Hand-over note after the visit to the farm-supply cooperative

They want a small unmanned delivery aeroplane that takes off and lands vertically. Their farms are up to 20 km from the depot over bad roads, and a driver now loses half a day over a packet of veterinary medicine or a pump part. They would take 60 aircraft a year.

What it has to do:
- Carry 3 kg of goods in a closed box with at least 5 litres of room.
- Reach a farm 20 km away within 20 minutes, and return without charging there.
- Land, leave the box on the ground with nobody near the aircraft, and take off again.

Limits:
- Take-off mass under 25 kg with goods, to stay in their licence class.
- No more than 3.5 m across, for the cleared pads at the farms.
- It travels between depots in a pickup. No section may be longer than 1.3 m once it is taken apart, and two people must be able to rig it with hand tools.
- Their charging stations are already bought and serve 44.4 V battery sets. Ours must run on that voltage.

Strength: a level touchdown at 2 m/s fully loaded, and a 4 g pull-up in flight.

Environment: open farmland, dust, and strong sun. They don't fly in rain, but the pads are often wet with dew, so expect some spray from the grass.

Money: they accept a price that leaves us about US$ 15,000 to build each aircraft, batteries included. Management will put no more than US$ 30,000 into tooling for the whole aircraft, because the order may stop after the first year.

Processes and suppliers are open.

# The design

**What the flight asks for**

I take 17.4 kg as the target for the aircraft with its empty box, so 20.4 kg with goods. Adding up the pieces gives more, about 18.7 kg and 21.7 kg, so I size lift and landing at 21.7 kg, or 213 N.

The energy goes into two very different jobs. I estimate 3.4 kW in hover and 790 W in cruise at 25 m/s. Cruise then costs 790 W / 90 km/h = 8.8 Wh/km. Forty kilometres take 351 Wh, and four vertical legs of 45 s take 170 Wh. Two 22 Ah packs in series hold 44.4 × 22 = 977 Wh, so nearly half is left.

**Lifting and cruising with separate propellers**

A tail-sitter would stand on its tail with the box on edge, and couldn't set it down flat. Tilting the front rotors would save the separate cruise motor, propeller and controller, about 0.7 kg. It would also add two moving joints that each carry a rotor's full thrust, and a jam there loses the aircraft. I accept the 0.7 kg: four fixed lift rotors and one pusher behind the pod.

The lift propellers are 560 mm across. Ideal hover power is 213^1.5 / √(2 × 1.225 × 0.985) = 2.0 kW, so 3.4 kW leaves room for real losses. At 460 mm the ideal figure would rise by 22%. Each motor is sold for 9 kgf, or 88 N, together 1.7 times the heavier weight; for loads I take 93 N at 6,300 rpm. Hover needs 53 N each, at about 4,770 rpm. Even if all 850 W of a motor's input reached its shaft, that is 1.7 N·m against 1.8 rated, and 3.0 at full thrust against a 3 N·m peak. Direct drive is enough.

The rotors lean 4° outward. In hover that gives 53 × sin 4° = 3.7 N sideways at 0.43 m, a yaw moment of 1.6 N·m per rotor, which adds to the motor's own reaction.

Two booms carry the rotors and run on to the tail, which leaves the pusher free between them. An inverted V ties the booms together and needs only two moving surfaces. The rotors' centre lies at station 617 and the box at 600, with the centre of gravity near 610, so releasing the box moves the balance by only about 2 mm.

**Splitting it for the pickup**

The 1.3 m limit caps the span. I divide the wing at 556 mm from the centreline, and each outer panel has a joiner that reaches 200 mm inward. With a 3.5 m span the panel would be 1,394 mm long. With 3.0 m it is 1,144 mm. A boom in one piece with its tail would be 1,470 mm, so the tail comes off at screwed couplers at station 1,257.

For the 4 g pull-up I first take 175 N on a panel at 410 mm from the joint, or 72 N·m. The 18 × 14 carbon joiner has a section modulus of 363 mm³ and sees 198 MPa. Inside the centre wing it is held by the end rib and by an aluminium rib 176 mm further in, which passes about 175 × 426 / 176 = 420 N to the centre spar. That spar, 28 × 24, sees 175 N × 915 mm = 160 N·m at the pod's mounts, or 161 MPa, if the booms' inertia offsets the centre wing's own lift.

Each boom is a 25 × 1 tube of 7075. A front rotor bends it with 93 N × 371 mm = 34.5 N·m, which is 79 MPa. A tail load of 60 N bends it more: 60 N × 760 mm = 45.6 N·m, or 105 MPa. A small hole may treble that locally, to 315 MPa, still well under yield. Wing and booms are pulled together by M5 screws, with close-fitting 10 mm pilots at the front to take the shear.

**Skins without expensive moulds**

Laminated carbon shells would be lighter, but every one is laid by hand, 14 to an aircraft. Injection tools for metre-long skins would break the tooling limit on their own. I form the shells from ASA sheet on 12 simple tools, with 3° of draft on pod and box. The wing skin is only 0.9 mm thick, so I glue it to routed foam cores whose webs leave less than 26 mm free. If the glued webs clamp the skin, it buckles near 4 × 0.9 × 2,000 × (0.9/25.6)² ≈ 9 MPa. Merely supported, it buckles at 2.2 MPa. I estimate 5 MPa at 4 g.

Hatches, boom fairings, tail sockets and the ribs round the wing's mounts have bosses, bores and beds at many angles. At 60 sets a year they are sintered in PA12, which needs no tools. Frames and floor are laser-cut plywood. Metal goes where loads concentrate: turned hardpoints and couplers, milled lugs and motor seats. The control surfaces are spruce on bought pin hinges.

**Leaving the box behind**

An internal bay would need doors and a deeper pod. A winch keeps the aircraft hovering, and each minute costs 57 Wh, or 6.5 km of cruise. So the box hangs under the belly and the aircraft lands. The box is 470 × 170 × 91 mm, with its floor 42 mm above the ground.

Two 5 mm pins pass through bushed eyes on the box. At 4 g each eye carries about 67 N. Acetal guides hold the pin on both sides of the eye, so the servo only slides it. I allow 12 N for that, and the servo gives 0.35 N·m / 15 mm = 23 N. After 12 mm of travel the box drops, its eyes come to rest 13 mm below the aircraft, and the aircraft climbs away.

Each pair of legs is one bow of 7075. At 2 m/s the aircraft brings 43 J, plus 7 J from its weight over 35 mm of travel. Forces of 860 N on each front foot and 590 N on each rear one absorb ½ × 2,900 × 0.035 = 51 J. The rear bow is the tighter: 590 N × 167 mm at its screws, over a net 39 × 6 mm, gives 421 MPa against a yield near 476. In that landing 860 N × 140 mm bends the front bow between its screws, and its middle sags by 120,600 × 136² / (8 × 71,700 × 1,042) = 3.7 mm. With a gap of 2 mm it would press on the box's lid, so it passes 5 mm over the box, and its screws are countersunk. The 3 mm more take about 0.2 litres from the box. The latch plate's pads reach down to the lid, or the box could rock.

**Power, leads and servos**

The packs sit side by side under the nose hatch. Current runs through a 300 A switch to two copper bars, and three fuses guard the two booms and the pusher. Heavy plus and minus leads run in pairs, so that their fields largely cancel at the compasses. Wing, boom and tail joints have plugs, so each section leaves with its wiring.

An aileron of 560 × 50 mm at 25 m/s needs about 0.5 × 383 × 0.028 × 0.05 = 0.27 N·m at a cautious coefficient. Its servo is rated at 0.35.

**Building and servicing it**

Frames, sensors and legs are fitted to the lower shell first, then the floor, then the upper shell is glued on. The latch comes down on its own plate with four screws. Both equipment trays and the wing seat pass through the wing's opening, so they can come out again. Then follow pusher, centre wing, booms, panels, tail, propellers and batteries.

**Check against the brief**

- Goods: 3 kg is carried, and the box holds about 5.6 litres against 5. Met.
- Reach: about 15 minutes out with its hovers, and 521 of 977 Wh for the round trip. To be tested, because cruise power is an estimate.
- Unattended delivery: met in geometry on a level pad, by 13 mm. The cooperative has to say how uneven its pads are; rough ones need longer legs. To be tested on uneven ground.
- Mass: 20.4 kg as targeted and 21.7 kg by the sum of pieces, or at least 23.5 kg with the second lift motors, 6% under the limit. To be weighed, because their mounts and leads come on top.
- Width: 3.0 m against 3.5 m. Met.
- Sections: the longest, the pod with its pusher, is about 1.15 m against 1.3 m. Met, if the lift propellers are taken off or turned across their booms. Rigging by two people is to be tried.
- Voltage: 2 × 22.2 = 44.4 V. Met. Whether the stations can charge two separate packs has to be asked.
- Touchdown at 2 m/s: at 21.7 kg it holds on paper with about 12% to yield in the rear bow, and the front bow stays about 1 mm clear of the box's lid. With the second lift motors, 421 × √(23.5 / 21.7) = 438 MPa leaves only 8%, on estimated forces and without the notches at the screws, so the rear bow must be made wider. At 35 mm of travel an upright pusher blade is 10 mm off the ground; it must be stopped level, which the model doesn't provide for yet. To be drop-tested at that weight with a full box.
- Pull-up at 4 g: not shown. With the second lift motors a panel, 55% of the wing's area on its side, lifts up to 0.55 × 4 × 231 / 2 = 254 N. That is 287 MPa in the joiner, whose maker must state its strength, and about 7 MPa in the skin, which needs closer webs unless they prove to clamp it. Tubes and skin buckling are to be load-tested.
- Sun: the formed shells are ASA, painted white. Heat inside the pod is to be tested.
- Dust and dew: missed at the hatches, which need gaskets. Only 0.1 mm lies between a hatch and its lip, so grooves for the gaskets, and the screws that press the hatches on them, have to be worked out. A wall and cover shield the bus bars. Cooling air enters at the chin through a foam filter, which peels off through the nose hatch to be washed. A baffle plate on the foam stops spray from shooting straight up, and the air leaves by the foam's edges, which have about twice the area of the slots. The heat test must allow for the lost airflow. Once the box is gone, the latch's funnels also let dust and spray in, so the power board needs a coat of acrylic lacquer, all but its plugs, not yet in the model. It is a dry-weather aircraft, and spray is to be tested.
- Cost: not costed, so neither limit is shown to be met. Formed skins, tool-free nylon and laser-cut frames help, but tools and aircraft must be quoted before release.

Some weak spots stay open. The rear blades pass over the wing's trailing edge with about 14 mm to spare; how far blade and boom bend must be worked out. Losing one lift rotor in hover loses the aircraft. That one I can't leave, because it could fall on someone. Here the design misses its need: each boom end must have a second motor with its own propeller and controller. They add at least 4 × 0.45 = 1.8 kg, about 23.5 kg in all, and energy, peak current, cost and the loads on legs, wing and booms must be worked out anew. The control surfaces have no mass balance, so flutter needs a sum, and perhaps balance weights, before a flight test. The balance point is rather far aft, near 33% of the mean chord, so the stability margin is to be calculated. Thin skins and the nose tip will dent under a hard thumb, and the pitot nose has little glue area and needs a collar glued inside the nose, whose front its flange already covers. When the main switch opens at full current, I expect the surge to come close to 60 V; that must be measured. A 60 V switch would have almost nothing to spare, and this switch also has to stop the propellers. So it is rated for 100 V, though it is heavier, at about 200 g, and may run warmer. The power board is fed from the battery side of the switch and sees the surge too, so its converters are also rated for 100 V. The model that follows has neither the second lift motors nor the hatch gaskets, and it can't be released without them.

design.py (build123d, millimetres) builds the pieces and their assembly, and ends with product, the parts list, where each made piece names the folder of its shop programs. Its other words: bodies: what moves as one, the first standing still; joins: how the copies of a body hold; joints: a tree, each at 0 in the pose drawn; after: joints that move first; holds_by: the pair that keeps a setting, or hand, or load; stops: copies that meet at the end of a range; loops: pins that close a linkage; cables: drawn only; order: each copy with the way it comes from, and how far; show: about six seconds of the product at work; comes_out: pulls right out; carries: the load of its use; yearly: how many are made in a year; spec: the ratings, loads, sizes and flows of such a product; drives: what moves each axis; tools: tool points with their payload; balances: it walks, flies, swims or balances. Part 1 of 4:

FILE: design.py
"""Electric lift-plus-cruise delivery drone. x runs to port, y aft from the nose, z up from the ground."""

import math
from bisect import bisect
from functools import cache

from build123d import *


PORT, STARBOARD = 1, -1
HANDS = (PORT, STARBOARD)
UPPER, LOWER = 1, -1
BOND = 0.1  # glue line
RIM = 0.095  # half the glue line between two formed shells
LOW, HIGH = (Align.CENTER, Align.CENTER, Align.MIN), (Align.CENTER, Align.CENTER, Align.MAX)

POD_Z, POD_TILT, POD_WALL, POD_DRAFT = 236, 2.6, 1.5, 3
POD = Pos(0, 0, POD_Z) * Rot(POD_TILT, 0, 0)  # the parting plane rises from the nose to the pusher
POD_END, COWL_END = 1000, 1085
POD_ROWS = [  # station, half width, height above and below the parting, fullness above and below
    (0, 8, 7, 7, 2, 2),
    (15, 20, 20, 18, 2, 2.1),
    (57, 46, 54, 41, 2.1, 2.3),
    (115, 73, 87, 63, 2.2, 2.6),
    (190, 95, 112, 81, 2.3, 3),
    (270, 108, 125, 94, 2.4, 3.3),
    (360, 115, 124, 103, 2.6, 3.6),
    (450, 117, 115, 108, 2.8, 3.8),
    (560, 117, 108, 113, 3, 3.9),
    (660, 114, 101, 115, 3, 3.9),
    (760, 103, 91, 103, 2.8, 3.5),
    (860, 83, 78, 78, 2.5, 2.9),
    (950, 62, 61, 55, 2.2, 2.3),
    (1000, 52, 51, 46, 2.1, 2.1),
    (1085, 35, 34, 34, 2, 2),
]
HATCH_GAP, LIP_T, LIP_SIDE, LIP_END = 0.6, 3.2, 6, 10
NOSE_HATCH = [(45, 78, 30), (89, 195, 300), (100, 420, 14)]  # half width, station, corner radius
NOSE_SILL = [(105, 49), (140, 54), (205, 55), (260, 68), (320, 76)]  # station and height of its lower edge
REAR_HATCH = [(58, 812, 14), (48, 905, 14)]
NOSE_HATCH_SCREWS, REAR_HATCH_SCREWS = [(62, 409), (-62, 409)], [(0, 819), (0, 898)]
INLET_Y, INLET_L, INLET_W, INLET_PITCH, DRAIN_Y, DRAIN_D = 90, 36, 10, 16, 500, 6  # cooling air enters at the chin and leaves by the cowl
SADDLE_FROM, SADDLE_TO = 452, 798  # the wing's opening in the deck
TAB_X, TAB_Y, TAB_L, TAB_T, TAB_H = 73, 404, 20, 2.4, 8  # the nose hatch's finger tabs
DECK_PLUG_AT, DECK_PLUG_D = (35, 963), 10
STRIP_W, STRIP_T, STRIP_RUNS = 20, 1.5, ((104, 441), (448, 583), (590, 724), (731, 983))  # strips behind the pod's seam
STATIC_Y, STATIC_TURN, STATIC_D = 140, 0.25, 6  # a static port on each side

# Wing, NACA 2412
SPAN, WING_Z, TRAILING_Y, ROOT_CHORD, TAPER = 3000, 335, 785, 335, 0.108
WING_FOIL = (0.12, 0.02)  # thickness, camber
SKIN, EDGE = 0.9, 1.3  # formed skin, and half the trailing edge
PANEL_X, SEAM, DIHEDRAL = 556, 0.5, 1
PANEL_ROOT = PANEL_X + SEAM + BOND
TIP_X, TIP_RAKE, TIP_R = 1420, 128, 1.4
WING = Pos(0, 0, WING_Z)
PANEL = WING * Pos(PANEL_X, 0, 0) * Rot(0, -DIHEDRAL, 0) * Pos(-PANEL_X, 0, 0)
SPAR_D, SPAR_BORE, SPAR_Y, SPAR_Z = 28, 24, 590, 5.5
JOINER_D, JOINER_BORE, JOINER_Y, JOINER_Z, JOINER_FROM, JOINER_TO = 18, 14, 620, 5, 356, 1052
SLEEVE_D, SLEEVE_BORE = 20, 18.1
STAY_D, STAY_BORE, STAY_Y, STAY_Z, STAY_L = 10, 8, 690, 4, 840  # rear spar
WAY_Y, WAY_Z, WAY_D, LEAD_WAY_D, ROOT_WAY_Y = 652, 4, 20, 10, 667  # cable ways along the wing
RIB_T, ROOT_WEB_T, SKIN_WEB_T, SKIN_WEB_X = 3, 5, 2, 25
SLEEVE_RIB_X, SLEEVE_RIB_T, SLEEVE_RIB_FROM, SLEEVE_RIB_TO = 362, 3, 570, 636
SLOT_PITCH, SLOT_R, CORE_WEB, CORE_WALL, CORE_NOSE, CORE_EDGE = 32, 7.5, 6, 5, 12, 20  # the foam cores
BOLT_Y, ROOT_BOLT_X = (561, 708), 51
BUSH_D, BUSH_LENGTHS, PILOT_D, PILOT_H = 16, (30, 24), 10, 10  # hardpoints, front and rear
PILOT_SEATS = (PILOT_D, PILOT_D + 0.8)  # the front pilot locates; the rear one has room for the ribs' tolerance
WEDGE_T, SEAT_WASHER_T = 1.8, 1.2
LOCK_X, LOCK_D, LOCK_BOSS_D, LOCK_TOP, LOCK_WASHER_T = 538, 8, 11, 19, 0.8
AILERON_X, AILERON_SPAN, AILERON_CHORD, AILERON_RANGE = 1110, 560, 50, 20
HINGE_GAP, HINGE_BACK, FALSE_SPAR_T = 3.8, 3, 10
HINGE_D, HINGE_L, HINGE_PIN_D, HINGE_END, HINGE_MIDDLE, PIVOT_PLAY = 4.5, 13.5, 1.5, 45, 12, 0.03  # three hinges to a surface
NOTCH_FROM, NOTCH_TO, NOTCH_Y = -5, 15, 3.5  # room for a hinge, and to draw its pin
AILERON_Y, AILERON_Z = TRAILING_Y - AILERON_CHORD + HINGE_BACK, 2.5
AILERON_ENDS = (AILERON_X - AILERON_SPAN / 2 - 1, AILERON_X + AILERON_SPAN / 2 + 1)
ROOT_RIB_X = PANEL_X + SEAM

# Booms
BOOM_X, BOOM_Z, FAIRING_WALL = 523, 308, 1.2
SPINE_D, SPINE_WALL, SPINE_FROM, SPINE_TO = 25, 1, 160, 1215
ROTOR_Y, CANT = (190, 1045), 4  # the rotors lean outward for yaw
PYLON_FROM, PYLON_TO = 475, 840
FRONT_ROWS = [  # station, half width, top, bottom, fullness
    (128, 4, 3, 4, 2), (138, 14, 10, 12, 2.1), (158, 27, 21, 20, 2.3), (190, 34, 24, 23, 2.6), (222, 30, 24, 23, 2.5),
    (262, 21, 22, 22, 2.3), (320, 17.5, 21, 21, 2.3), (PYLON_FROM, 17.5, 21, 21, 2.3)]
PYLON_ROWS = [
    (PYLON_FROM, 17.5, 21, 21, 2.3), (500, 22, 26, 23, 2.8), (530, 25, 32, 24, 3.4), (700, 25, 34, 22, 3.6),
    (760, 22, 31, 19, 3), (795, 19, 27, 17, 2.5), (PYLON_TO, 17.5, 24, 16, 2.3)]
REAR_ROWS = [
    (PYLON_TO, 17.5, 24, 16, 2.3), (910, 18, 24, 16, 2.3), (970, 26, 27, 19, 2.5), (1010, 32, 29, 21, 2.7), (1045, 34, 25, 21, 2.7),
    (1082, 28, 22, 20, 2.4), (1130, 18, 17, 17, 2.1), (1170, 15.5, 15.5, 15.5, 2), (SPINE_TO, 15, 15, 15, 2)]
MOTOR_D, MOTOR_H, MOTOR_PCD, LIFT_PROP_D = 70, 32, 40, 560
PROP_HUB, PROP_PCD = 8, 18
SEAT_Z, SEAT_T, SEAT_D, RING_Y, RING_T, RING_D, RING_FOOT = 17, 3.5, 60, 22, 6, 31, 18
ESC_W, ESC_L, ESC_H = 36, 66, 5
PHASE_X = 17  # where the motor's leads pass the spine
LUG_T, LUG_TOP, LUG_PILOT_D, LUG_PILOT_H = 12, 18, PILOT_D - 0.06, PILOT_H - 0.5
PLUG_X, PLUG_Y, PLUG_W, PLUG_L = -18, 652, 9, 28  # boom connector
TAIL_WAY_Y, GROMMET_D = 686, 6  # the tail's lead enters the spine
PROP_ANGLES = (-45, -36, -46, -52)  # front port, front starboard, rear port, rear starboard

# Tail, NACA 0009
COUPLER_Y, TAIL_TUBE_D, TAIL_TUBE_BORE, TAIL_TUBE_TO = 1257, 25, 22, 1488
TAIL_Y, TAIL_SLOPE, TAIL_SWEEP, TAIL_CHORD, TAIL_TOP_X = 1382, 31, 8, 186, 92
TAIL_FOIL = (0.09, 0)
TAIL_MIDDLE, TAIL_LENGTH, SPIGOT = 268, 440, 10  # along the swept slope
SOCKET_D, SOCKET_FROM, SOCKET_TO = 30, 1432, 1598
PIP_Y, PIP_Z, PIP_D, PIP_H = 1510, 573, 8, 10  # the stud on the flat top
RUDDER_CHORD, RUDDER_RANGE = 46, 25
RUDDER_Y = TAIL_CHORD - RUDDER_CHORD + HINGE_BACK
TAIL_SPAR_Y, TAIL_SPAR_L, TAIL_WAY, TAIL_WAY_D = 26, 472, 115, 5

# Servos and linkages
SERVO_L, SERVO_W, SERVO_T, SERVO_AXIS, SERVO_SUNK = 35.5, 30, 10, 7, 6.6
ARM_R, ARM_T, ROD_D, ROD_L, ROD_BEND, ROD_LEG = 15, 2, 2, 73, 3, 9
BAY_L, BAY_W, BAY_H, BAY_SHIFT, COVER_L, COVER_W, COVER_T = 70, 54, 12, 19, 60, 46, 1
BAY_SCREWS = [(x, y) for x in (-26, 26) for y in (-19, 19)]
LUG_SCREWS, LUG_Z = [(-4, 18.5), (-4, -18.5)], 3.2
WING_BAY_Y, TAIL_BAY_Y = 657, 62
HORN_TAB, HORN_FROM, HORN_DEEP, HORN_SLOT = 14, 6, 1, ARM_T + 0.15

# Pusher
PUSHER_Z, PUSHER_D, PUSHER_ANGLE = 285, 480, 17
FIREWALL_Y, FIREWALL_T = 984, 6
MOUNT_L, MOUNT_D, MOUNT_WALL, FLANGE_D, FLANGE_PCD, MOUNT_T = 63, 64, 3, 88, 76, 3
COWL_SCREW_Y, COWL_SCREW_X, PUSHER_WAY = 1035, 41, 22
PUSHER_MOTOR_D, PUSHER_MOTOR_L, PUSHER_PCD, PUSHER_HUB = 62, 58, 30, 18
PUSHER_Y = FIREWALL_Y + FIREWALL_T + MOUNT_L

# Legs and cargo
LEG_BEND, LEG_TOE = {5: 25, 6: 36}, 16
LEGS = ((423, 143, 80, 54, 5, 100, 44), (832, 174, 69, 58, 6, 48, 40))  # station, top, half width, slope, thickness, chord at top and foot
LEG_SCREWS = ([(x, y) for x in (-68, 68) for y in (-35, 35)], [(x, y) for x in (-50, 50) for y in (-13, 13)])
LEG_NUT_BEDS, LEG_ROCK = (3, 4), 8  # nylon under the nuts, and degrees that a bow may rock at its screws
LEG_HOLE_D, LEG_SINK_D = 4.5, 9  # the front bow's screws lie flush over the box
HOLDER_FROM, HOLDER_TO, HOLDER_W = 368, 735, 148
BOX_Y, BOX_L, BOX_W, BOX_R, BOX_WALL, BOX_DRAFT = 600, 470, 170, 36, 1.2, 3
BOX_BOTTOM, BOX_SEAM, BOX_TOP, KNOB_Z = 42, 121, 133, 111
EYE_Y, EYE_T, EYE_W = (530, 670), 6, 16
LATCH_BED, LATCH_Z, LATCH_PIN_D, LATCH_PIN_L, LATCH_TRAVEL = 146, 154, 5, 45, 12
EYE_D, EYE_SEAT, LATCH_PIN_SEAT, LATCH_PIN_WAY, SEAT_LEAD = 6, 8, 4.98, 5.2, 0.5
EYE_Z = LATCH_Z - (EYE_D - LATCH_PIN_D) / 2 + 0.02  # the eye's bush hangs on its pin
GUIDE_W, GUIDE_FROM, GUIDE_H, GUIDE_GAP, EAR_FROM, EAR_L, SLIDE_T, SLIDE_X, LATCH_HORN_X = 24, -11, 14, EYE_T + 2, 18, 20, 8, 32, 7
GUIDE_SCREWS = [(-8, 13.5), (8, 13.5)]
LATCH_WINDOW, LATCH_WEB, LATCH_BEAM, FUNNEL_Z, FUNNEL_FLARE = (-60, 36, 516, 722), 1.5, (-16, 32), 137, 4.5
PLATE_SCREWS, PLATE_GRIP, GUIDE_GRIP = [(x, y + 4) for x in (-67, 67) for y in EYE_Y], 3, 5

# Inside the pod
PLY, FLOOR_Z, FLOOR_HALF, FRAME_ARM = 4, 178, 76, 56
FRAME_Y, FRAME_TOP, NOSE_FRAME_TOP, LEG_FRAME_Y = (228, 442, 584, 725), 304, 190, 830
SEAT_PLATE_T, POST_TOP, REAR_TRAY_Z = 6, 338, 250
CLEAT_L, CLEAT_W, CLEAT_H, CLEAT_HEAD, CLEAT_SLOT = 18, 12, 26, 12, PLY + 3 * BOND
SEAT_CLEAT_H, CLEAT_TAPPED, CROSS_X, CROSS_Z = 34, 10.5, 3, -28
SEAT_SCREWS = [(hand * (FRAME_ARM + CLEAT_L / 2), y + PLY / 2) for y in FRAME_Y[2:] for hand in HANDS]
REAR_TRAY_HOLES = [(hand * 36, LEG_FRAME_Y + PLY / 2) for hand in HANDS]
REAR_TRAY_T, TONGUE_W, SHOE_L = 2, 16, 7.5
CELL_L, CELL_W, CELL_H, STRAP_Y, STRAP_W = 206, 68, 91, (290, 385), 20
TRAY_T, TRAY_RISE = 3, 30
TRAY_Z = FLOOR_Z + PLY + TRAY_RISE
TRAY_POSTS = [(x, y) for x in (-66, 66) for y in (458, 603, 711)]
BOARD_L, BOARD_W, BOARD_T, BOARD_R, BOARD_HOLES = 110, 64, 1.6, 3, [(x, y) for x in (-51, 51) for y in (-28, 28)]
WING_PLUG_Y, WING_PLUG, PACK_PLUG_Y, PACK_PLUG = 672, (56, 14), 262, (34, 14)
GNSS_D, GNSS_H, GNSS_Y, GNSS_Z = 56, 13, (468, 856), (374, 356)
SENSOR_Y, SENSOR_Z, LENS_D = (136, 170), -54, 14  # camera and rangefinder
BOARD_Y, BOARD_RISE, AUTOPILOT_Y, BUS_Y, SWITCH_AT = 626, 10, 692, 522, (10, 474)
SWITCH_L, SWITCH_W, SWITCH_H, UNIT_PITCH = 70, 44, 24, 30
BUS_L, BUS_W, BUS_T, BUS_PITCH, FUSE_PITCH, LEAF_T = 80, 14, 3, 22, 30, 1  # the fuses are MIDI, ISO 8820-5
BUS_HOLES = [(k - 1.5) * BUS_PITCH for k in range(4)]  # supply, starboard boom, port boom, pusher
PLUS_BAR, MINUS_BAR = (0, 0, 23), (BUS_PITCH / 2, FUSE_PITCH / 2, 11)  # the minus bar lies under the fuses
BUS_PLAN, BUS_PILLARS, BUS_H, BUS_COVER_T = (-44, 55, -9, 38), ((-33, 31), (48, -2)), 38, 2
ANTENNA_X, ANTENNA_Z, COAX_X = 89, 250, 14
REAR_UNITS_Y = (860, 928)  # modem, pusher's controller
ARMING_Y, ARMING_D = 510, 12.2  # on the starboard side


def between(rows, at):
    """The row at a station, on curves that pass through the given rows and never overshoot them."""
    steps = [b[0] - a[0] for a, b in zip(rows, rows[1:])]
    rates = [[(v - u) / h for u, v in zip(a, b)] for a, b, h in zip(rows, rows[1:], steps)]
    slopes = [rates[0], *([2 * p * q / (p + q) if p * q > 0 else 0 for p, q in zip(a, b)] for a, b in zip(rates, rates[1:])), rates[-1]]
    k = min(max(bisect([r[0] for r in rows], at) - 1, 0), len(steps) - 1)
    t, h = (at - rows[k][0]) / steps[k], steps[k]
    return [(1 + 2 * t) * (1 - t) ** 2 * a + t * (1 - t) ** 2 * h * p + t * t * (3 - 2 * t) * b + t * t * (t - 1) * h * q
            for a, b, p, q in zip(rows[k], rows[k + 1], slopes[k], slopes[k + 1])]


def spline(points, closed=False):
    return Edge.make_spline(points, periodic=closed, parameters=list(range(len(points) + closed)))


def lines(*points):
    return [Edge.make_line(a, b) for a, b in zip(points, points[1:])]


def block(x0, x1, y0, y1, z0, z1):
    return Solid.make_box(abs(x1 - x0), y1 - y0, abs(z1 - z0), Plane((min(x0, x1), y0, min(z0, z1))))


def rod(d, start, end):
    way = Vector(end) - Vector(start)
    return Solid.make_cylinder(d / 2, way.length, Plane(start, z_dir=way))


def polar(r, degrees):
    return r * math.cos(math.radians(degrees)), r * math.sin(math.radians(degrees))


def sided(place, hand):
    """A place on the port side, or its twin to starboard."""
    p = Plane(place)
    if hand == PORT:
        return place
    return Plane((-p.origin.X, p.origin.Y, p.origin.Z), (p.x_dir.X, -p.x_dir.Y, -p.x_dir.Z), (-p.z_dir.X, p.z_dir.Y, p.z_dir.Z)).location


def handed(shape, hand):
    """A port piece, or its mirror image."""
    with BuildPart() as piece:
        add(shape if hand == PORT else shape.mirror(Plane.YZ))
    return piece.part


def point(place, x=0, y=0, z=0):
    return (place * Pos(x, y, z)).position


# Lofted bodies


def pod_point(y, turn, side, wall=0):
    """A point of the pod's skin, turn radians round from the port parting, or of a surface wall inside it."""
    if wall:
        along = pod_point(y + 1, turn, side) - pod_point(y - 1, turn, side)
        around = pod_point(y, min(turn + 0.01, math.pi), side) - pod_point(y, max(turn - 0.01, 0), side)
        normal = along.cross(around).normalized() * -side
        flat = Vector(normal.X, 0, normal.Z)
        return pod_point(y, turn, side) + flat * (wall / flat.length ** 2)
    _, half, top, belly, n_top, n_belly = between(POD_ROWS, y)
    high, n = (top, n_top) if side == UPPER else (belly, n_belly)
    c, s = math.cos(turn), math.sin(turn)
    r = (abs(c) ** n + abs(s) ** n) ** (-1 / n)
    return Vector((half - math.tan(math.radians(POD_DRAFT)) * high * r * s) * r * c, y, side * high * r * s)


@cache
def pod_half(side, wall=0, sink=-RIM):
    """Half the pod, or the room wall inside its skin; its flat face lies sink beyond the parting."""
    sections = []
    for k in range(2 * (wall > 2), 36):
        y = -2 + (COWL_END + 4) * (k / 35) ** 1.4
        curve = [pod_point(y, i * math.pi / 16, side, wall) for i in range(17)]
        curve[0], curve[-1] = (Vector(p.X, y, -side * min(sink, 0.5)) for p in (curve[0], curve[-1]))
        foot = [Vector(p.X, y, -side * sink) for p in (curve[-1], curve[0])] if sink > 0.5 else []
        sections.append(Wire([spline(curve), *lines(curve[-1], *foot, curve[0])]))
    return Solid.make_loft(sections)


@cache
def pod_whole(wall=0):
    """The whole pod as one body, or the room wall inside its skin."""
    sections = []
    for k in range(2 * (wall > 2), 36):
        y = -2 + (COWL_END + 4) * (k / 35) ** 1.4
        ring = [pod_point(y, i * math.pi / 16, UPPER, wall) for i in range(17)] + [pod_point(y, i * math.pi / 16, LOWER, wall) for i in range(15, 0, -1)]
        sections.append(Wire([spline(ring, closed=True)]))
    return Solid.make_loft(sections)


def pod_height(x, y, side, wall=0):
    """The height of the skin over a point of the parting plane."""
    low, high = 0, math.pi / 2
    for _ in range(24):
        turn = (low + high) / 2
        low, high = (turn, high) if pod_point(y, turn, side, wall).X > abs(x) else (low, turn)
    return pod_point(y, turn, side, wall).Z


def pod_normal(x, y, side):
    return Vector(pod_height(x - 1, y, side) - pod_height(x + 1, y, side), pod_height(x, y - 1, side) - pod_height(x, y + 1, side), 2).normalized() * side


def foil_point(t, chord, foil, side, inset=0):
    """Chord station and height of a NACA four-digit section at t squared of its chord, or of a line inset from it."""
    if inset:
        (y0, z0), (y1, z1) = (foil_point(v, chord, foil, side) for v in (max(t - 0.001, 0), t + 0.001))
        (y, z), step = foil_point(t, chord, foil, side), math.hypot(y1 - y0, z1 - z0)
        return y + side * inset * (z1 - z0) / step, z - side * inset * (y1 - y0) / step
    u, (thick, camber) = t * t, foil
    mean = camber * ((0.8 * u - u * u) / 0.16 if u < 0.4 else (0.2 + 0.8 * u - u * u) / 0.36)
    half = 5 * thick * (0.2969 * t - 0.126 * u - 0.3516 * u ** 2 + 0.2843 * u ** 3 - 0.1036 * u ** 4)
    return u * chord, chord * (mean + side * half) + side * EDGE * u


def foil_half(x, nose, chord, foil, side, inset=0, sink=-RIM, end=None):
    """Half a section at span station x, closed sink beyond its chord line and, with draft, at the chord station end."""
    last = end or chord
    curve = [foil_point(k / 18 * math.sqrt(last / chord), chord, foil, side, inset) for k in range(19)]
    curve = [(max(y, inset + 0.5 * last * (k / 18) ** 2), side * max(side * z, 0.3 + 0.005 * k)) for k, (y, z) in enumerate(curve)]
    curve[0], curve[-1] = (inset, -side * min(sink, 0)), (last - (inset + 0.3 if end else max(inset, 0.6)), curve[-1][1])
    curve = [Vector(x, nose + y, z) for y, z in curve]
    foot = [Vector(x, nose + y, -side * sink) for y in (last - inset, inset)[:1 + (sink > 0)]]
    return Wire([spline(curve), *lines(curve[-1], *foot, curve[0])])


def foil_wire(place, chord, foil, inset=0, start=0, end=None):
    """A whole section between two chord stations; place puts a station and height into space."""
    t0, t1 = math.sqrt(start / chord), math.sqrt((end or chord) / chord)
    top, bottom = ([place(*foil_point(t0 + (t1 - t0) * k / 14, chord, foil, side, inset)) for k in range(15)] for side in (UPPER, LOWER))
    if not start:
        return Wire([spline(top[::-1] + bottom[1:]), *lines(bottom[-1], top[-1])])
    return Wire([spline(top), *lines(top[-1], bottom[-1]), spline(bottom[::-1]), *lines(bottom[0], top[0])])


def chord_at(x):
    return ROOT_CHORD - TAPER * abs(x)


def wing_height(x, y, side, inset=0):
    return foil_point(math.sqrt(1 - (TRAILING_Y - y) / chord_at(x)), chord_at(x), WING_FOIL, side, inset)[1]


@cache
def wing_half(side, stations, inset=0, sink=-RIM):
    return Solid.make_loft([foil_half(x, TRAILING_Y - chord_at(x), chord_at(x), WING_FOIL, side, inset, sink) for x in stations], ruled=True)


@cache
def panel_half(side, start, inset=0, sink=-RIM):
    """Half an outer wing panel with its rounded tip."""
    sections = []
    for turn, rounding in (*((11 * k, 0) for k in range(8)), (81, 0.2), (85, 0.55), (88, 0.9)):
        rake, reach = polar(1, turn)
        x = TIP_X + (SPAN / 2 - TIP_X) * reach
        chord = chord_at(x) - TIP_RAKE * (1 - rake)
        foil = [v * (0.75 + 0.25 * rake) for v in WING_FOIL]
        sections.append(foil_half(x - inset * reach, TRAILING_Y - chord, chord, foil, side, inset + rounding * (TIP_R - inset), sink))
    return wing_half(side, (start, TIP_X), inset, sink).fuse(Solid.make_loft(sections[:8]), Solid.make_loft(sections[7:], ruled=True))


@cache
def wing_room(stations):
    """What ribs may fill inside the wing's skins."""
    return Solid.make_loft([foil_wire(lambda y, z: Vector(x, TRAILING_Y - chord_at(x) + y, z), chord_at(x), WING_FOIL, SKIN + BOND, 5, chord_at(x) - 16) for x in stations], ruled=True)


def boom_body(rows, wall=0):
    """A length of boom fairing, or the room inside it."""
    first, last = rows[0][0], rows[-1][0]
    nose = rows[0][1] < 10
    first += 3 * wall * nose
    sections = []
    for k in range(22):
        y = first + (last - first) * (k / 21) ** (1.6 if nose else 1)
        (_, half, top, bottom, n), ahead = between(rows, y), between(rows, y + 1)
        half, top, bottom = (v - wall * math.hypot(1, w - v) for v, w in zip((half, top, bottom), ahead[1:]))
        ring = [polar(1, 15 * i - 90) for i in range(24)]
        ring = [(c * (r := (abs(c) ** n + abs(s) ** n) ** (-1 / n)), s * r) for c, s in ring]
        sections.append(Wire([spline([Vector(half * c, y, (top + bottom) / 2 * s + (top - bottom) / 2 * s * s) for c, s in ring], closed=True)]))
    return Solid.make_loft(sections)


def blade(rows, radius, hand):
    """A propeller blade along x through rows of station, chord, pitch angle, thickness and sweep."""
    sections = []
    for k in range(14):
        station, chord, pitch, thick, sweep = between(rows, rows[0][0] + (1 - rows[0][0]) * k / 13)
        across, up = polar(1, pitch)
        ring = [polar(1, 28 * i - 168) for i in range(13)]
        ring = [(chord / 2 * c - sweep, thick / 2 * s * (1 + 0.4 * c) + 0.03 * chord * s * s) for c, s in ring]
        curve = [Vector(station * radius, hand * (u * across - v * up), u * up + v * across) for u, v in ring]
        sections.append(Wire([spline(curve), *lines(curve[-1], curve[0])]))
    return Solid.make_loft(sections)


# Where the assemblies stand
BOOM = Pos(BOOM_X, 0, BOOM_Z)
NACELLE = BOOM * Rot(0, CANT, 0)
TAIL_ROOT = BOOM * Pos(0, TAIL_Y, 0) * Rot(0, TAIL_SLOPE, 0) * Rot(0, 0, -TAIL_SWEEP)
TAIL = TAIL_ROOT * Pos(-TAIL_MIDDLE, 0, 0)  # leading edge at the middle of the port slope; x runs down it
PUSHER = Pos(0, PUSHER_Y, PUSHER_Z) * Rot(-90, 0, 0)
LIFT_BLADE = [(0.04, 26, 4, 6.5, 0), (0.13, 32, 20, 5.5, 0), (0.33, 52, 17, 4.5, 3), (0.6, 45, 11, 3.2, 2), (0.85, 31, 8, 2.2, 2), (1, 17, 6, 1.4, 5)]
PUSHER_BLADE = [(0.05, 24, 25, 14, 0), (0.18, 28, 34, 11, 0), (0.42, 42, 23, 7, 0), (0.7, 35, 14, 4.6, 0), (0.92, 21, 11, 2.8, 0), (1, 11, 10, 1.8, 1)]


def facing(origin, way):
    return Plane(origin=origin, z_dir=way).location


def servo_bay(x, y, height):
    """The place of a servo frame under the skin whose height over the chord is given, its arm at x."""
    slope = math.degrees(math.atan2(height(y + BAY_W / 2) - height(y - BAY_W / 2), BAY_W))
    return Pos(x, y, height(y) + 0.2) * Rot(slope, 0, 0)


def tail_height(y, side, inset=0):
    return foil_point(math.sqrt(y / TAIL_CHORD), TAIL_CHORD, TAIL_FOIL, side, inset)[1]


TAIL_BAY = servo_bay(0, TAIL_BAY_Y, lambda y: tail_height(y, LOWER))
WING_BAY = {hand: servo_bay(hand * AILERON_X, WING_BAY_Y, lambda y: wing_height(AILERON_X, y, LOWER)) for hand in HANDS}
FLOOR_TOP = FLOOR_Z + PLY
LATCH_BAY = Pos(LATCH_HORN_X, EYE_Y[0] + 101, LATCH_BED + BAY_H) * Rot(180, 0, 0)
LATCH_HORN = Pos(LATCH_HORN_X, EYE_Y[0] + 15, LATCH_BED + BAY_H - SERVO_SUNK) * Rot(0, 180, 0)
HATCH_SCREWS = [facing((x, y, pod_height(x, y, UPPER)), pod_normal(x, y, UPPER)) for x, y in NOSE_HATCH_SCREWS + REAR_HATCH_SCREWS]
ARMING = facing(pod_point(ARMING_Y, math.pi - 0.2, LOWER), (-1, 0, -0.06))
STATIC_SPOT = pod_point(STATIC_Y, STATIC_TURN, LOWER)
STATIC_OUT = (pod_point(STATIC_Y, STATIC_TURN + 0.001, LOWER) - STATIC_SPOT).cross(pod_point(STATIC_Y + 0.1, STATIC_TURN, LOWER) - STATIC_SPOT)
STATIC_PORTS = [sided(facing(STATIC_SPOT, STATIC_OUT), hand) for hand in HANDS]
DECK_PLUG = facing((*DECK_PLUG_AT, pod_height(*DECK_PLUG_AT, UPPER)), pod_normal(*DECK_PLUG_AT, UPPER))
KNOBS = [sided(Pos(BOX_W / 2 - (BOX_SEAM - KNOB_Z) * math.tan(math.radians(BOX_DRAFT)), y, KNOB_Z) * Rot(0, 90 + BOX_DRAFT, 0), hand) for y in EYE_Y for hand in HANDS]
BOX_TUB = Pos(0, BOX_Y, BOX_SEAM) * Rot(0, 180, 0)
BOX_LID = Pos(0, BOX_Y, BOX_SEAM)
ROOT_BOLTS = [(hand * ROOT_BOLT_X, y) for y in BOLT_Y for hand in HANDS]
MOTOR_SCREWS = [polar(MOTOR_PCD / 2, 45 + 90 * k) for k in range(4)]
PUSHER_SCREWS = [polar(PUSHER_PCD / 2, 45 + 90 * k) for k in range(4)]
FLANGE_SCREWS = [polar(FLANGE_PCD / 2, 45 + 90 * k) for k in range(4)]
PROP_SCREWS = [polar(PROP_PCD / 2, 45 + 90 * k) for k in range(4)]


# Pod


def opening(rows, side=0, end=0):
    """The plan of a hatch opening, grown at its sides and ends."""
    corners = [(half + side, y + end * ((k == len(rows) - 1) - (k == 0)), r) for k, (half, y, r) in enumerate(rows)]
    corners += [(-x, y, r) for x, y, r in corners[::-1]]
    with BuildSketch() as plan:
        Polygon(*[(x, y) for x, y, _ in corners], align=None)
        for x, y, r in corners:
            fillet(plan.vertices().sort_by_distance((x, y, 0))[0], r + side)
    return plan.sketch


def saddle_rows():
    """The deck is cut back to where it meets the wing's underside."""
    rows = []
    for y in (SADDLE_FROM, 475, 500, 540, 600, 660, 720, 760, SADDLE_TO):
        under = WING_Z - 1.5 + (wing_height(0, min(max(y - 3, 465), TRAILING_Y), LOWER) if SADDLE_FROM < y else -4)
        z = (under - POD_Z) / math.cos(math.radians(POD_TILT)) - y * math.tan(math.radians(POD_TILT))
        half = next(x / 2 for x in range(150, 240) if pod_height(x / 2, y, UPPER) < z)
        rows.append((half, y, 8 if y in (SADDLE_FROM, SADDLE_TO) else 100))
    return rows


@cache
def pod_shell(side):
    with BuildPart() as shell:
        add(pod_half(side))
        add(pod_half(side, POD_WALL, 5), mode=Mode.SUBTRACT)
        add(block(-150, 150, 0, POD_END, -150, 150), mode=Mode.INTERSECT)
    return shell.part


def tub_windows():
    """Openings for the cargo latch, the sensors' lenses and cooling air."""
    x0, x1, y0, y1 = LATCH_WINDOW
    with BuildSketch() as windows:
        with Locations(((x0 + x1) / 2, point(POD.inverse(), 0, (y0 + y1) / 2, LATCH_BED).Y)):
            RectangleRounded(x1 - x0, y1 - y0, 6)
        with Locations(*[(0, y) for y in SENSOR_Y]):
            Circle(LENS_D / 2 + 1)
        with Locations((0, INLET_Y)), GridLocations(INLET_PITCH, 0, 3, 1):
            SlotOverall(INLET_L, INLET_W, rotation=90)
        with Locations((0, DRAIN_Y)):
            Circle(DRAIN_D / 2)
    return windows.sketch


def make_pod_tub():
    with BuildPart() as tub:
        add(pod_shell(LOWER))
        extrude(tub_windows(), -150, dir=(0, 0, 1), mode=Mode.SUBTRACT)
        add(rod(ARMING_D, point(ARMING, z=-6), point(ARMING, z=6)), mode=Mode.SUBTRACT)
        add([rod(STATIC_D, point(port, z=-5), point(port, z=5)) for port in STATIC_PORTS], mode=Mode.SUBTRACT)
    return tub.part


def make_pod_deck():
    with BuildPart() as deck:
        add(pod_shell(UPPER))
        for rows in (NOSE_HATCH, saddle_rows(), REAR_HATCH):
            extrude(opening(rows), 150, dir=(0, 0, 1), mode=Mode.SUBTRACT)
        add(rod(DECK_PLUG_D, point(DECK_PLUG, z=-5), point(DECK_PLUG, z=5)), mode=Mode.SUBTRACT)
    return deck.part


def pod_width(y, height, side):
    """Half the room inside the skin and its glue, at a height above or below the parting."""
    low, high = 0, math.pi / 2
    for _ in range(20):
        turn = (low + high) / 2
        spot = pod_point(y, turn, side, POD_WALL + BOND)
        low, high = (turn, high) if abs(spot.Z) < height else (low, turn)
    return spot.X


def seam_strip(first, last):
    """Laps tub and deck from inside and guides the deck on. Turned over, it fits the other side."""
    sections = []
    for k in range(20):
        y = first + (last - first) * (k / 19) ** 1.3
        ridge, edge = (min(pod_width(y, height, side) for side in (UPPER, LOWER)) for height in (0, STRIP_W / 2))
        outside = [Vector(edge, y, -STRIP_W / 2), Vector(ridge, y, 0), Vector(edge, y, STRIP_W / 2)]
        sections.append(Wire(lines(*outside, *(p - Vector(STRIP_T, 0, 0) for p in outside[::-1]), outside[0])))
    with BuildPart() as lap:
        add(Solid.make_loft(sections))
    return lap.part


@cache
def make_nose_seam_strip():
    return seam_strip(*STRIP_RUNS[0])


@cache
def make_front_seam_strip():
    return seam_strip(*STRIP_RUNS[1])


@cache
def make_middle_seam_strip():
    return seam_strip(*STRIP_RUNS[2])


@cache
def make_rear_seam_strip():
    return seam_strip(*STRIP_RUNS[3])


def hatch(rows, screws):
    with BuildPart() as cover:
        add(pod_shell(UPPER))
        extrude(opening(rows, -HATCH_GAP, -HATCH_GAP), 150, dir=(0, 0, 1), mode=Mode.INTERSECT)
        for place in screws:
            add(rod(3.4, point(place, z=-5), point(place, z=5)), mode=Mode.SUBTRACT)
    return cover.part


def make_nose_hatch():
    edge = NOSE_HATCH[0][1] + LIP_END + 7
    under = lambda y, wall: (y, pod_height(7, y, UPPER, wall))
    _, catch = under(edge, POD_WALL + LIP_T + 0.5)
    with BuildPart() as cover:
        add(hatch(NOSE_HATCH, HATCH_SCREWS[:2]))
        with BuildSketch(Plane.YZ):  # the tongue that hooks under the lip
            Polygon((edge - 7, catch - 7), (edge - 6, catch - 9), under(edge + 6, 7), under(edge + 24, 2.5), under(edge + 24, 0.9), under(edge + 13, 0.9), under(edge + 2, 0.9),
                    (edge + 2, catch + 2), align=None)
        extrude(amount=7, both=True)
        for x in (TAB_X, -TAB_X):
            out = pod_normal(x, TAB_Y, UPPER)
            across = out.cross(Vector(0, 1, 0))
            with BuildSketch(Plane((x, TAB_Y, pod_height(x, TAB_Y, UPPER)), across, across.cross(out))):
                with Locations((0, -POD_WALL / 2)):
                    Rectangle(TAB_T, TAB_H - 1, align=LOW[1:])
                with Locations((0, TAB_H - 2)):
                    Circle(2)  # a bead for the fingertips
            extrude(amount=TAB_L / 2, both=True)
    return cover.part


def gnss_way(k, d, start=-30, end=5):
    """The bore under a satellite receiver, in the pod's axes."""
    return rod(d, *(point(POD.inverse(), 0, GNSS_Y[k], GNSS_Z[k] + z) for z in (start, end)))


def make_rear_hatch():
    with BuildPart() as cover:
        add(gnss_way(1, 24, -15, 0))  # the receiver's pad
        add(pod_half(UPPER, POD_WALL / 2, 5), mode=Mode.SUBTRACT)
        add(hatch(REAR_HATCH, HATCH_SCREWS[2:]))
        add(gnss_way(1, 10), mode=Mode.SUBTRACT)
    return cover.part


def hatch_lip(band, screws):
    """The ledge under an opening, within a band, with bosses for the hatch screws' inserts."""
    with BuildPart() as room:
        add(pod_half(UPPER, POD_WALL + BOND + LIP_T, 5))
        for place in screws:
            add(rod(10, point(place, z=-8), point(place, z=1)), mode=Mode.SUBTRACT)
    with BuildPart() as lip:
        add(band)
        add(pod_half(UPPER, POD_WALL + BOND, 0), mode=Mode.INTERSECT)
        add(room.part, mode=Mode.SUBTRACT)
        for place in screws:
            add(rod(4, point(place, z=-9), point(place)), mode=Mode.SUBTRACT)
    return lip.part


def make_nose_hatch_lip():
    front, back = NOSE_HATCH[0][1], NOSE_HATCH[-1][1]
    with BuildPart() as band:
        with BuildSketch(Plane.YZ):
            for first, last, rise, mode in ((front - LIP_END, back + LIP_END, -10, Mode.ADD), (front + LIP_END + 7, back - LIP_END - 7, 7, Mode.SUBTRACT)):
                sill = [(first, NOSE_SILL[0][1]), *NOSE_SILL, (last, NOSE_SILL[-1][1])]
                Polygon(*[(y, z + rise) for y, z in sill], (last, 140), (first, 140), align=None, mode=mode)
        extrude(amount=130, both=True)
    return hatch_lip(band.part, HATCH_SCREWS[:2])


def make_rear_hatch_lip():
    with BuildPart() as band:
        with BuildSketch(Plane.XY.offset(12)):
            add(opening(REAR_HATCH, LIP_SIDE, LIP_END))
            add(opening(REAR_HATCH, -LIP_SIDE, -LIP_END - 7), mode=Mode.SUBTRACT)
        extrude(amount=150)
    return hatch_lip(band.part, HATCH_SCREWS[2:])


def edge_room(x0, x1):
    """Room for the wing's trailing edge."""
    return block(x0, x1, TRAILING_Y - 3, TRAILING_Y + 0.6, -EDGE - 0.6, EDGE + 0.6)


def make_wing_fairing():
    """Carries the line of the deck over the wing."""
    on_wing = POD.inverse() * WING
    with BuildPart() as nose_room:  # the apron stands off the leading edge
        add(wing_half(UPPER, (-150, 0, 150), -HATCH_GAP - BOND, 40))
        add(block(-150, 150, 400, 520, -60, 60), mode=Mode.INTERSECT)
    with BuildPart() as fairing:
        add(pod_shell(UPPER))
        extrude(opening(saddle_rows(), -HATCH_GAP, -HATCH_GAP), 150, dir=(0, 0, 1), mode=Mode.INTERSECT)
        add(gnss_way(0, 24, -8, 0))
        add(on_wing * wing_half(UPPER, (-150, 0, 150), -BOND - 0.05, 40), mode=Mode.SUBTRACT)
        add(on_wing * block(-150, 150, 400, 850, -60, 0.8), mode=Mode.SUBTRACT)
        add([on_wing * nose_room.part, on_wing * edge_room(-150, 150)], mode=Mode.SUBTRACT)
        for x, y in ROOT_BOLTS:
            add(on_wing * rod(BUSH_D + 0.4, (x, y, 0), (x, y, 60)), mode=Mode.SUBTRACT)
        add(gnss_way(0, 10), mode=Mode.SUBTRACT)
    return fairing.part


def make_cowl():
    on_pod = POD.inverse()
    with BuildPart() as room:
        add(pod_whole(POD_WALL))
        for hand in HANDS:
            add(on_pod * rod(10, (hand * (MOUNT_D / 2 + 0.2), COWL_SCREW_Y, PUSHER_Z), (hand * 60, COWL_SCREW_Y, PUSHER_Z)), mode=Mode.SUBTRACT)
    with BuildPart() as cowl:
        add(pod_whole())
        add(block(-80, 80, POD_END + 0.3, COWL_END, -80, 80), mode=Mode.INTERSECT)
        add(room.part, mode=Mode.SUBTRACT)
        add(on_pod * rod(3.4, (-60, COWL_SCREW_Y, PUSHER_Z), (60, COWL_SCREW_Y, PUSHER_Z)), mode=Mode.SUBTRACT)
        for hand in HANDS:
            add(on_pod * rod(6.6, (hand * COWL_SCREW_X, COWL_SCREW_Y, PUSHER_Z), (hand * 60, COWL_SCREW_Y, PUSHER_Z)), mode=Mode.SUBTRACT)
    return cowl.part


def turned(*profile):
    """A body of revolution about z through points of radius and height."""
    with BuildPart() as piece:
        with BuildSketch(Plane.XZ):
            Polygon(*profile, align=None)
        revolve(axis=Axis.Z)
    return piece.part


PITOT = [(1.25, -18), (1.7, -18), (2.2, -17.5), (2.2, -9), (4.4, -9), (4.9, -8.5), (4.9, 0), (7.5, 0), (7.5, 0.4), (3, 4.6), (1.25, 4.6)]


def make_pitot_nose():
    return turned(*PITOT)


STATIC_PORT = [(0.75, -11), (1.7, -11), (2.2, -10.5), (2.2, -3), (STATIC_D / 2 - 0.55, -3), (STATIC_D / 2 - 0.05, -2.5), (STATIC_D / 2 - 0.05, 0), (5, 0), (5, 0.3), (4, 0.8), (0.75, 0.8)]


@cache
def make_static_port():
    return turned(*STATIC_PORT)


def pod_ring(y0, y1, top):
    """The inside of the pod between two upright planes, from the port side at height top round the belly: runs of points above and below the parting."""
    def at(turn, side):
        found = []
        for y in (y0, y1):
            station = y
            for _ in range(3):
                p = point(POD, *pod_point(station, turn, side, POD_WALL + 1.5 * BOND))
                station += y - p.Y
            found.append(p)
        return min(p.X for p in found), (min if side == UPPER else max)(p.Z for p in found)

    def turn_at(side):
        low, high = 0, math.pi / 2
        for _ in range(24):
            turn = (low + high) / 2
            low, high = (turn, high) if (at(turn, side)[1] - top) * side < 0 else (low, turn)
        return turn

    chine = at(0, UPPER)
    start = turn_at(LOWER) if top < chine[1] else 0
    lower = [at(start + (math.pi / 2 - start) * k / 10, LOWER) for k in range(11)]
    lower = lower[:-1] + [(0, lower[-1][1])] + [(-x, z) for x, z in lower[-2::-1]]
    if start:
        return [lower]
    end = turn_at(UPPER)
    upper = [at(end * k / 8, UPPER) for k in range(8, 0, -1)] + [lower[0]]
    return [upper, lower, [(-x, z) for x, z in upper[::-1]]]


def frame_outline(y, t, top):
    with BuildSketch() as outline:
        with BuildLine():
            runs = pod_ring(y, y + t, top)
            for run in runs:
                Spline(*run)
            Line(runs[-1][-1], runs[0][0])
        make_face()
    return outline.sketch


def pod_frame(y, top, seat):
    with BuildPart() as frame:
        with BuildSketch():
            add(frame_outline(y, PLY, top))
            with Locations((0, FLOOR_Z)):
                Rectangle(2 * FRAME_ARM, 200, align=LOW[1:], mode=Mode.SUBTRACT)
            if top == FRAME_TOP:
                with Locations(*[(hand * (FRAME_ARM + 22), z) for hand in HANDS for z in ((224,) if seat else (224, 272))]):
                    RectangleRounded(24, 36, 9, mode=Mode.SUBTRACT)
            if seat:
                with Locations(*[(x, top) for x, _ in SEAT_SCREWS[:2]]):
                    Rectangle(CLEAT_L + 2 * BOND, 2 * (CLEAT_HEAD + BOND), mode=Mode.SUBTRACT)
                with Locations(*[(x + math.copysign(CROSS_X, x), top + CROSS_Z) for x, _ in SEAT_SCREWS[:2]]):
                    Circle(2.1, mode=Mode.SUBTRACT)
            if EYE_Y[0] < y < EYE_Y[1]:  # the latch's slide and pushrod pass
                with Locations(((LATCH_HORN_X + SLIDE_X) / 2, LATCH_Z + ARM_R)):
                    RectangleRounded(SLIDE_X - LATCH_HORN_X + 6, 40, 4, align=HIGH[1:], mode=Mode.SUBTRACT)
        extrude(amount=PLY)
    return frame.part


def make_nose_frame():
    return pod_frame(FRAME_Y[0], NOSE_FRAME_TOP, False)


def make_battery_frame():
    return pod_frame(FRAME_Y[1], FRAME_TOP, False)


def make_front_wing_frame():
    return pod_frame(FRAME_Y[2], FRAME_TOP, True)


def make_rear_wing_frame():
    return pod_frame(FRAME_Y[3], FRAME_TOP, True)


def make_leg_frame():
    with BuildPart() as frame:
        with BuildSketch():
            add(frame_outline(LEG_FRAME_Y, PLY, REAR_TRAY_Z))
            with Locations((0, REAR_TRAY_Z - 28)):
                RectangleRounded(44, 36, 12, mode=Mode.SUBTRACT)
            with Locations(*[(x, REAR_TRAY_Z) for x, _ in REAR_TRAY_HOLES]):
                Rectangle(CLEAT_L + 2 * BOND, 2 * (CLEAT_HEAD + BOND), mode=Mode.SUBTRACT)
        extrude(amount=PLY)
    return frame.part


def make_firewall():
    with BuildPart() as wall:
        with BuildSketch():
            add(frame_outline(FIREWALL_Y, FIREWALL_T, PUSHER_Z + 43))
            with Locations((0, PUSHER_Z)):
                Circle(28, mode=Mode.SUBTRACT)
                with Locations(*FLANGE_SCREWS):
                    Circle(2.75, mode=Mode.SUBTRACT)
        extrude(amount=FIREWALL_T)
    return wall.part


@cache
def make_cleat():
    """Straddles a frame and takes a screw from above."""
    with BuildPart() as cleat:
        Box(CLEAT_L, CLEAT_W, CLEAT_H, align=HIGH)
        with Locations((0, 0, -CLEAT_HEAD)):
            Box(CLEAT_L, CLEAT_SLOT, CLEAT_H, align=HIGH, mode=Mode.SUBTRACT)
        Cylinder(3, 10, align=HIGH, mode=Mode.SUBTRACT)
    return cleat.part


@cache
def make_seat_cleat():
    """Hangs a frame from the wing seat: the seat's screw enters from above, and a cross screw passes through frame and cheeks."""
    with BuildPart() as cleat:
        Box(CLEAT_L, CLEAT_W, SEAT_CLEAT_H, align=HIGH)
        with Locations((0, 0, -CLEAT_HEAD)):
            Box(CLEAT_L, CLEAT_SLOT, SEAT_CLEAT_H, align=HIGH, mode=Mode.SUBTRACT)
        Cylinder(2.5, CLEAT_TAPPED, align=HIGH, mode=Mode.SUBTRACT)
        Cylinder(2.1, CLEAT_HEAD, align=HIGH, mode=Mode.SUBTRACT)
        for d, end in ((4.2, 1), (4, -1)):
            add(rod(d, (CROSS_X, 0, CROSS_Z), (CROSS_X, end * CLEAT_W, CROSS_Z)), mode=Mode.SUBTRACT)
    return cleat.part


def make_tray_shoe():
    """Takes the rear tray's tongue."""
    with BuildPart() as shoe:
        with BuildSketch(Plane.XZ):
            RectangleRounded(TONGUE_W + 8, REAR_TRAY_T + 8, 2)
            Rectangle(TONGUE_W + 1, REAR_TRAY_T + 0.5, mode=Mode.SUBTRACT)
        extrude(amount=SHOE_L)
        chamfer(shoe.faces().sort_by(Axis.Y)[0].inner_wires()[0].edges(), 1)
    return shoe.part


def make_floor():
    with BuildPart() as floor:
        with BuildSketch():
            with Locations((0, (FRAME_Y[0] + FRAME_Y[-1] + PLY) / 2)):
                Rectangle(2 * FLOOR_HALF, FRAME_Y[-1] - FRAME_Y[0] + PLY)
            with Locations(*[(hand * (FRAME_ARM + 20 - BOND), y + PLY / 2) for hand in HANDS for y in FRAME_Y]):
                Rectangle(40, PLY + 2 * BOND, mode=Mode.SUBTRACT)
            with Locations(*[(hand * (FLOOR_HALF + 4), y) for hand in HANDS for y in STRAP_Y]):
                Rectangle(22, STRAP_W + 2, mode=Mode.SUBTRACT)
            with Locations(*[(hand * 34, sum(STRAP_Y) / 2) for hand in HANDS]):
                RectangleRounded(36, 56, 12, mode=Mode.SUBTRACT)
            with Locations((0, 482)):
                RectangleRounded(84, 44, 12, mode=Mode.SUBTRACT)
            with Locations((0, 660)):
                RectangleRounded(84, 70, 12, mode=Mode.SUBTRACT)  # the latch's leads pass
            with Locations(*TRAY_POSTS):
                Circle(1.7, mode=Mode.SUBTRACT)
        extrude(amount=PLY)
    return floor.part


BOARD_POSTS = [(x, BOARD_Y + y) for x, y in BOARD_HOLES]
TRAY_SCREWS = [(SWITCH_AT[0] + end * UNIT_PITCH / 2, SWITCH_AT[1]) for end in HANDS] + [(x, BUS_Y + y) for x, y in BUS_PILLARS]
REAR_TRAY_SCREWS = [(0, y + end * UNIT_PITCH / 2) for y in REAR_UNITS_Y for end in HANDS]


def make_avionics_tray():
    with BuildPart() as tray:
        with BuildSketch():
            with Locations((0, FRAME_Y[1] + PLY + 3)):
                RectangleRounded(2 * FLOOR_HALF, FRAME_Y[3] - FRAME_Y[1] - CLEAT_W - 2, 5, align=LOW[1:])
            with Locations(*[(hand * (FRAME_ARM + 19), FRAME_Y[2] + PLY / 2) for hand in HANDS]):
                Rectangle(40, CLEAT_W + 7, mode=Mode.SUBTRACT)
            with Locations(*TRAY_POSTS, *BOARD_POSTS, *TRAY_SCREWS):
                Circle(1.7, mode=Mode.SUBTRACT)
            with Locations((0, BOARD_Y)):
                RectangleRounded(76, 40, 12, mode=Mode.SUBTRACT)
            with Locations((-62, 676)):
                SlotOverall(40, 12, rotation=90, mode=Mode.SUBTRACT)
        extrude(amount=TRAY_T)
    return tray.part


def make_rear_tray():
    """Spreads the heat of the pusher's controller into the air that passes."""
    shoulder = FIREWALL_Y - SHOE_L - 2.5
    with BuildPart() as tray:
        with BuildSketch() as plan:
            side = [(48, LEG_FRAME_Y - 8), (48, shoulder - 46), (30, shoulder), (TONGUE_W / 2, shoulder), (TONGUE_W / 2, FIREWALL_Y - 1)]
            Polygon(*side, *[(-x, y) for x, y in side[::-1]], align=None)
            fillet(plan.vertices(), 2)
            with Locations(*REAR_TRAY_SCREWS):
                Circle(1.7, mode=Mode.SUBTRACT)
            with Locations(*REAR_TRAY_HOLES):
                Circle(3, mode=Mode.SUBTRACT)
        extrude(amount=REAR_TRAY_T)
    return tray.part


def make_wing_seat():
    with BuildPart() as seat:
        with BuildSketch():
            with Locations((0, (BOLT_Y[0] + BOLT_Y[1]) / 2 + 5)):
                RectangleRounded(164, BOLT_Y[1] - BOLT_Y[0] + 52, 8)
            with Locations((0, 634)):
                Circle(12, mode=Mode.SUBTRACT)  # for a finger
            with Locations(*ROOT_BOLTS):
                Circle(4.5, mode=Mode.SUBTRACT)  # the posts are set to the wing before their nuts are tightened
            with Locations(*SEAT_SCREWS):
                Circle(3, mode=Mode.SUBTRACT)
            with Locations((0, WING_PLUG_Y)):
                Rectangle(WING_PLUG[0] + 2 * BOND, WING_PLUG[1] + 2 * BOND, mode=Mode.SUBTRACT)
        extrude(amount=SEAT_PLATE_T)
    return seat.part


POST_H, POST_THREAD, POST_TAPPED, TOMMY_Z, TOMMY_D = POST_TOP - FRAME_TOP - SEAT_PLATE_T, 15, 13, 9, 4
WING_POST = [(0, -18), (3.3, -18), (4, -17.3), (4, 0), (11, 0), (11, 3), (7.5, 3), (7.5, POST_H), (4.97, POST_H), (4.97, POST_H + 9), (4.47, POST_H + 9.5), (0, POST_H + 9.5)]


@cache
def make_wing_post():
    with BuildPart() as post:
        add(turned(*WING_POST))
        with Locations((0, 0, POST_H + 9.5)):
            Cylinder(2.5, POST_TAPPED, align=HIGH, mode=Mode.SUBTRACT)
            Cylinder(2.1, POST_TAPPED + 4, align=HIGH, mode=Mode.SUBTRACT)
        add(rod(TOMMY_D, (-10, 0, TOMMY_Z), (10, 0, TOMMY_Z)), mode=Mode.SUBTRACT)  # for a bar that holds it against its nut
    return post.part

FILTER_W, FILTER_L = 54, 48
FILTER = Pos(0, INLET_Y + 4, -38.5) * Rot(-20, 0, 0)  # the top of the inlet's filter, in the pod's axes


def make_inlet_filter():
    """Washable foam over the chin's slots, drawn as it lies on the skin."""
    with BuildPart() as pad:
        add(FILTER * block(-FILTER_W / 2, FILTER_W / 2, -FILTER_L / 2, FILTER_L / 2, -30, 0))
        add(pod_half(LOWER, POD_WALL + BOND, 0), mode=Mode.INTERSECT)
    return pad.part


def make_inlet_baffle():
    """Stops spray above the filter; the air leaves by the foam's edges."""
    with BuildPart() as plate:
        with BuildSketch():
            RectangleRounded(FILTER_W, FILTER_L, 4)
        extrude(amount=COVER_T)
    return plate.part


def make_sensor_bracket():
    with BuildPart() as bracket:
        add(block(-17, 17, SENSOR_Y[0] - 15, SENSOR_Y[1] + 16, -100, SENSOR_Z))
        add(pod_half(LOWER, POD_WALL + BOND, 0), mode=Mode.INTERSECT)
        for y in SENSOR_Y:
            add(rod(LENS_D + 2 * BOND, (0, y, -100), (0, y, 0)), mode=Mode.SUBTRACT)
    return bracket.part


# Legs and cargo


def leg_path(top, half, slope, t):
    """The straight length of a leg, and the places at which its knee, shank, ankle and toe begin on the sheet's underside."""
    (across, down), r = polar(1, slope), LEG_BEND[t]
    shank = (top - t - (2 * r + t) * (1 - across)) / down
    knee = Pos(half, 0, 0)
    leg = knee * Pos(0, 0, -r) * Rot(0, slope, 0) * Pos(0, 0, r)
    ankle = leg * Pos(shank, 0, 0)
    return shank, knee, leg, ankle, ankle * Pos(0, 0, r + t) * Rot(0, -slope, 0) * Pos(0, 0, -r - t)


def leg_bow(k):
    _, top, half, slope, t, root, foot = LEGS[k]
    shank, knee, leg, ankle, toe = leg_path(top, half, slope, t)
    with BuildPart() as bow:
        add(block(0, half, -root / 2, root / 2, 0, t))
        for place, chord, centre, way in ((knee, root, -LEG_BEND[t], 1), (ankle, foot, LEG_BEND[t] + t, -1)):
            with BuildSketch(Plane(place * Plane.YZ.location)):
                Rectangle(chord, t, align=LOW[1:])
            revolve(axis=Axis(point(place, z=centre), (0, way, 0)), revolution_arc=slope)
        with BuildSketch(Plane(leg)):
            Polygon((0, -root / 2), (shank, -foot / 2), (shank, foot / 2), (0, root / 2), align=None)
        extrude(amount=t)
        with BuildSketch(Plane(toe)) as sole:
            Rectangle(LEG_TOE, foot, align=(Align.MIN, Align.CENTER))
            fillet(sole.vertices().group_by(Axis.X)[-1], 6)
        extrude(amount=t)
        mirror(about=Plane.YZ)
        with Locations(*LEG_SCREWS[k]):
            Cylinder(LEG_HOLE_D / 2, 3 * t, mode=Mode.SUBTRACT)
    return bow.part


def make_front_legs():
    with BuildPart() as bow:
        add(leg_bow(0))
        with Locations(*[facing((x, y, 0), (0, 0, -1)) for x, y in LEG_SCREWS[0]]):
            CounterSinkHole(LEG_HOLE_D / 2, LEG_SINK_D / 2, counter_sink_angle=90)
    return bow.part


def make_rear_legs():
    return leg_bow(1)


def leg_bed_cuts(k):
    """Slots that trap a bow's lock nuts, and bevels outboard of its screws: it rocks there and doesn't pry them."""
    (y, top, half, *_, root, _), line = LEGS[k], LEG_SCREWS[k][-1][0]
    with BuildPart() as cuts:
        with BuildSketch(Plane.XZ.offset(-y)):
            Polygon((line, top), (half, top), (half, top + (half - line) * math.tan(math.radians(LEG_ROCK))), align=None)
        extrude(amount=root / 2 + 1, both=True)
        for x, v in LEG_SCREWS[k][2:]:
            add(block(x - 4.3, half, y + v - 3.65, y + v + 3.65, top + LEG_NUT_BEDS[k], top + LEG_NUT_BEDS[k] + 7))
            add(rod(LEG_HOLE_D, (x, y + v, top), (x, y + v, top + LEG_NUT_BEDS[k])))
        mirror(about=Plane.YZ)
    return cuts.part


def make_belly_holder():
    (y, top), (first, last) = LEGS[0][:2], LATCH_WINDOW[2:]
    with BuildPart() as holder:
        with BuildSketch(Plane.XY.offset(top)):
            with Locations((0, (HOLDER_FROM + HOLDER_TO) / 2)):
                RectangleRounded(HOLDER_W, HOLDER_TO - HOLDER_FROM, 14)
            with Locations((0, y)):
                RectangleRounded(HOLDER_W - 40, 80, 12, mode=Mode.SUBTRACT)
            with Locations((0, DRAIN_Y - 6)):
                RectangleRounded(HOLDER_W - 16, 30, 12, mode=Mode.SUBTRACT)
            with Locations((0, (first + last) / 2)):
                RectangleRounded(HOLDER_W - 16, last - first, 6, mode=Mode.SUBTRACT)
            with Locations(*PLATE_SCREWS):
                Circle(6)
        extrude(amount=40)
        add(POD * pod_half(LOWER, -BOND, 0), mode=Mode.SUBTRACT)
        add(leg_bed_cuts(0), mode=Mode.SUBTRACT)
        with Locations(*[(*spot, top) for spot in PLATE_SCREWS]):
            Cylinder(2.5, 7, align=LOW, mode=Mode.SUBTRACT)
    return holder.part


def make_leg_saddle():
    y, top, _, _, _, chord, _ = LEGS[1]
    with BuildPart() as saddle:
        with BuildSketch(Plane.XY.offset(top)):
            with Locations((0, y)):
                RectangleRounded(116, chord, 8)
                with Locations((-22, 0), (22, 0)):
                    RectangleRounded(40, chord - 7, 6, mode=Mode.SUBTRACT)
        extrude(amount=45)
        add(POD * pod_half(LOWER, -BOND, 0), mode=Mode.SUBTRACT)
        add(leg_bed_cuts(1), mode=Mode.SUBTRACT)
    return saddle.part


def box_half(depth, radius, wall=0, sink=-RIM):
    """The tub or lid of the cargo box, rim down, or the room inside it."""
    grow = sink * math.tan(math.radians(BOX_DRAFT)) - wall
    with BuildPart() as half:
        with BuildSketch(Plane.XY.offset(-sink)):
            RectangleRounded(BOX_W + 2 * grow, BOX_L + 2 * grow, BOX_R + grow)
        extrude(amount=depth + sink - wall, taper=BOX_DRAFT)
        fillet(half.edges().group_by(Axis.Z)[-1], radius - wall)
    return half.part


TUB_FORM, LID_FORM = (BOX_SEAM - BOX_BOTTOM, 28), (BOX_TOP - BOX_SEAM, 10)


def make_cargo_tub():
    with BuildPart() as tub:
        add(box_half(*TUB_FORM))
        add(box_half(*TUB_FORM, BOX_WALL, 5), mode=Mode.SUBTRACT)
        for knob in KNOBS:
            add(rod(3.4, *(point(BOX_TUB.inverse() * knob, z=z) for z in (-4, 4))), mode=Mode.SUBTRACT)
    return tub.part


def lid_slots():
    with BuildSketch() as slots:
        with Locations(*[(0, y - BOX_Y) for y in EYE_Y]):
            RectangleRounded(EYE_W + 1.4, EYE_T + 1.4, 1.6)
    return slots.sketch


def make_cargo_lid():
    with BuildPart() as lid:
        add(box_half(*LID_FORM))
        add(box_half(*LID_FORM, BOX_WALL, 5), mode=Mode.SUBTRACT)
        extrude(lid_slots(), 30, mode=Mode.SUBTRACT)
    return lid.part
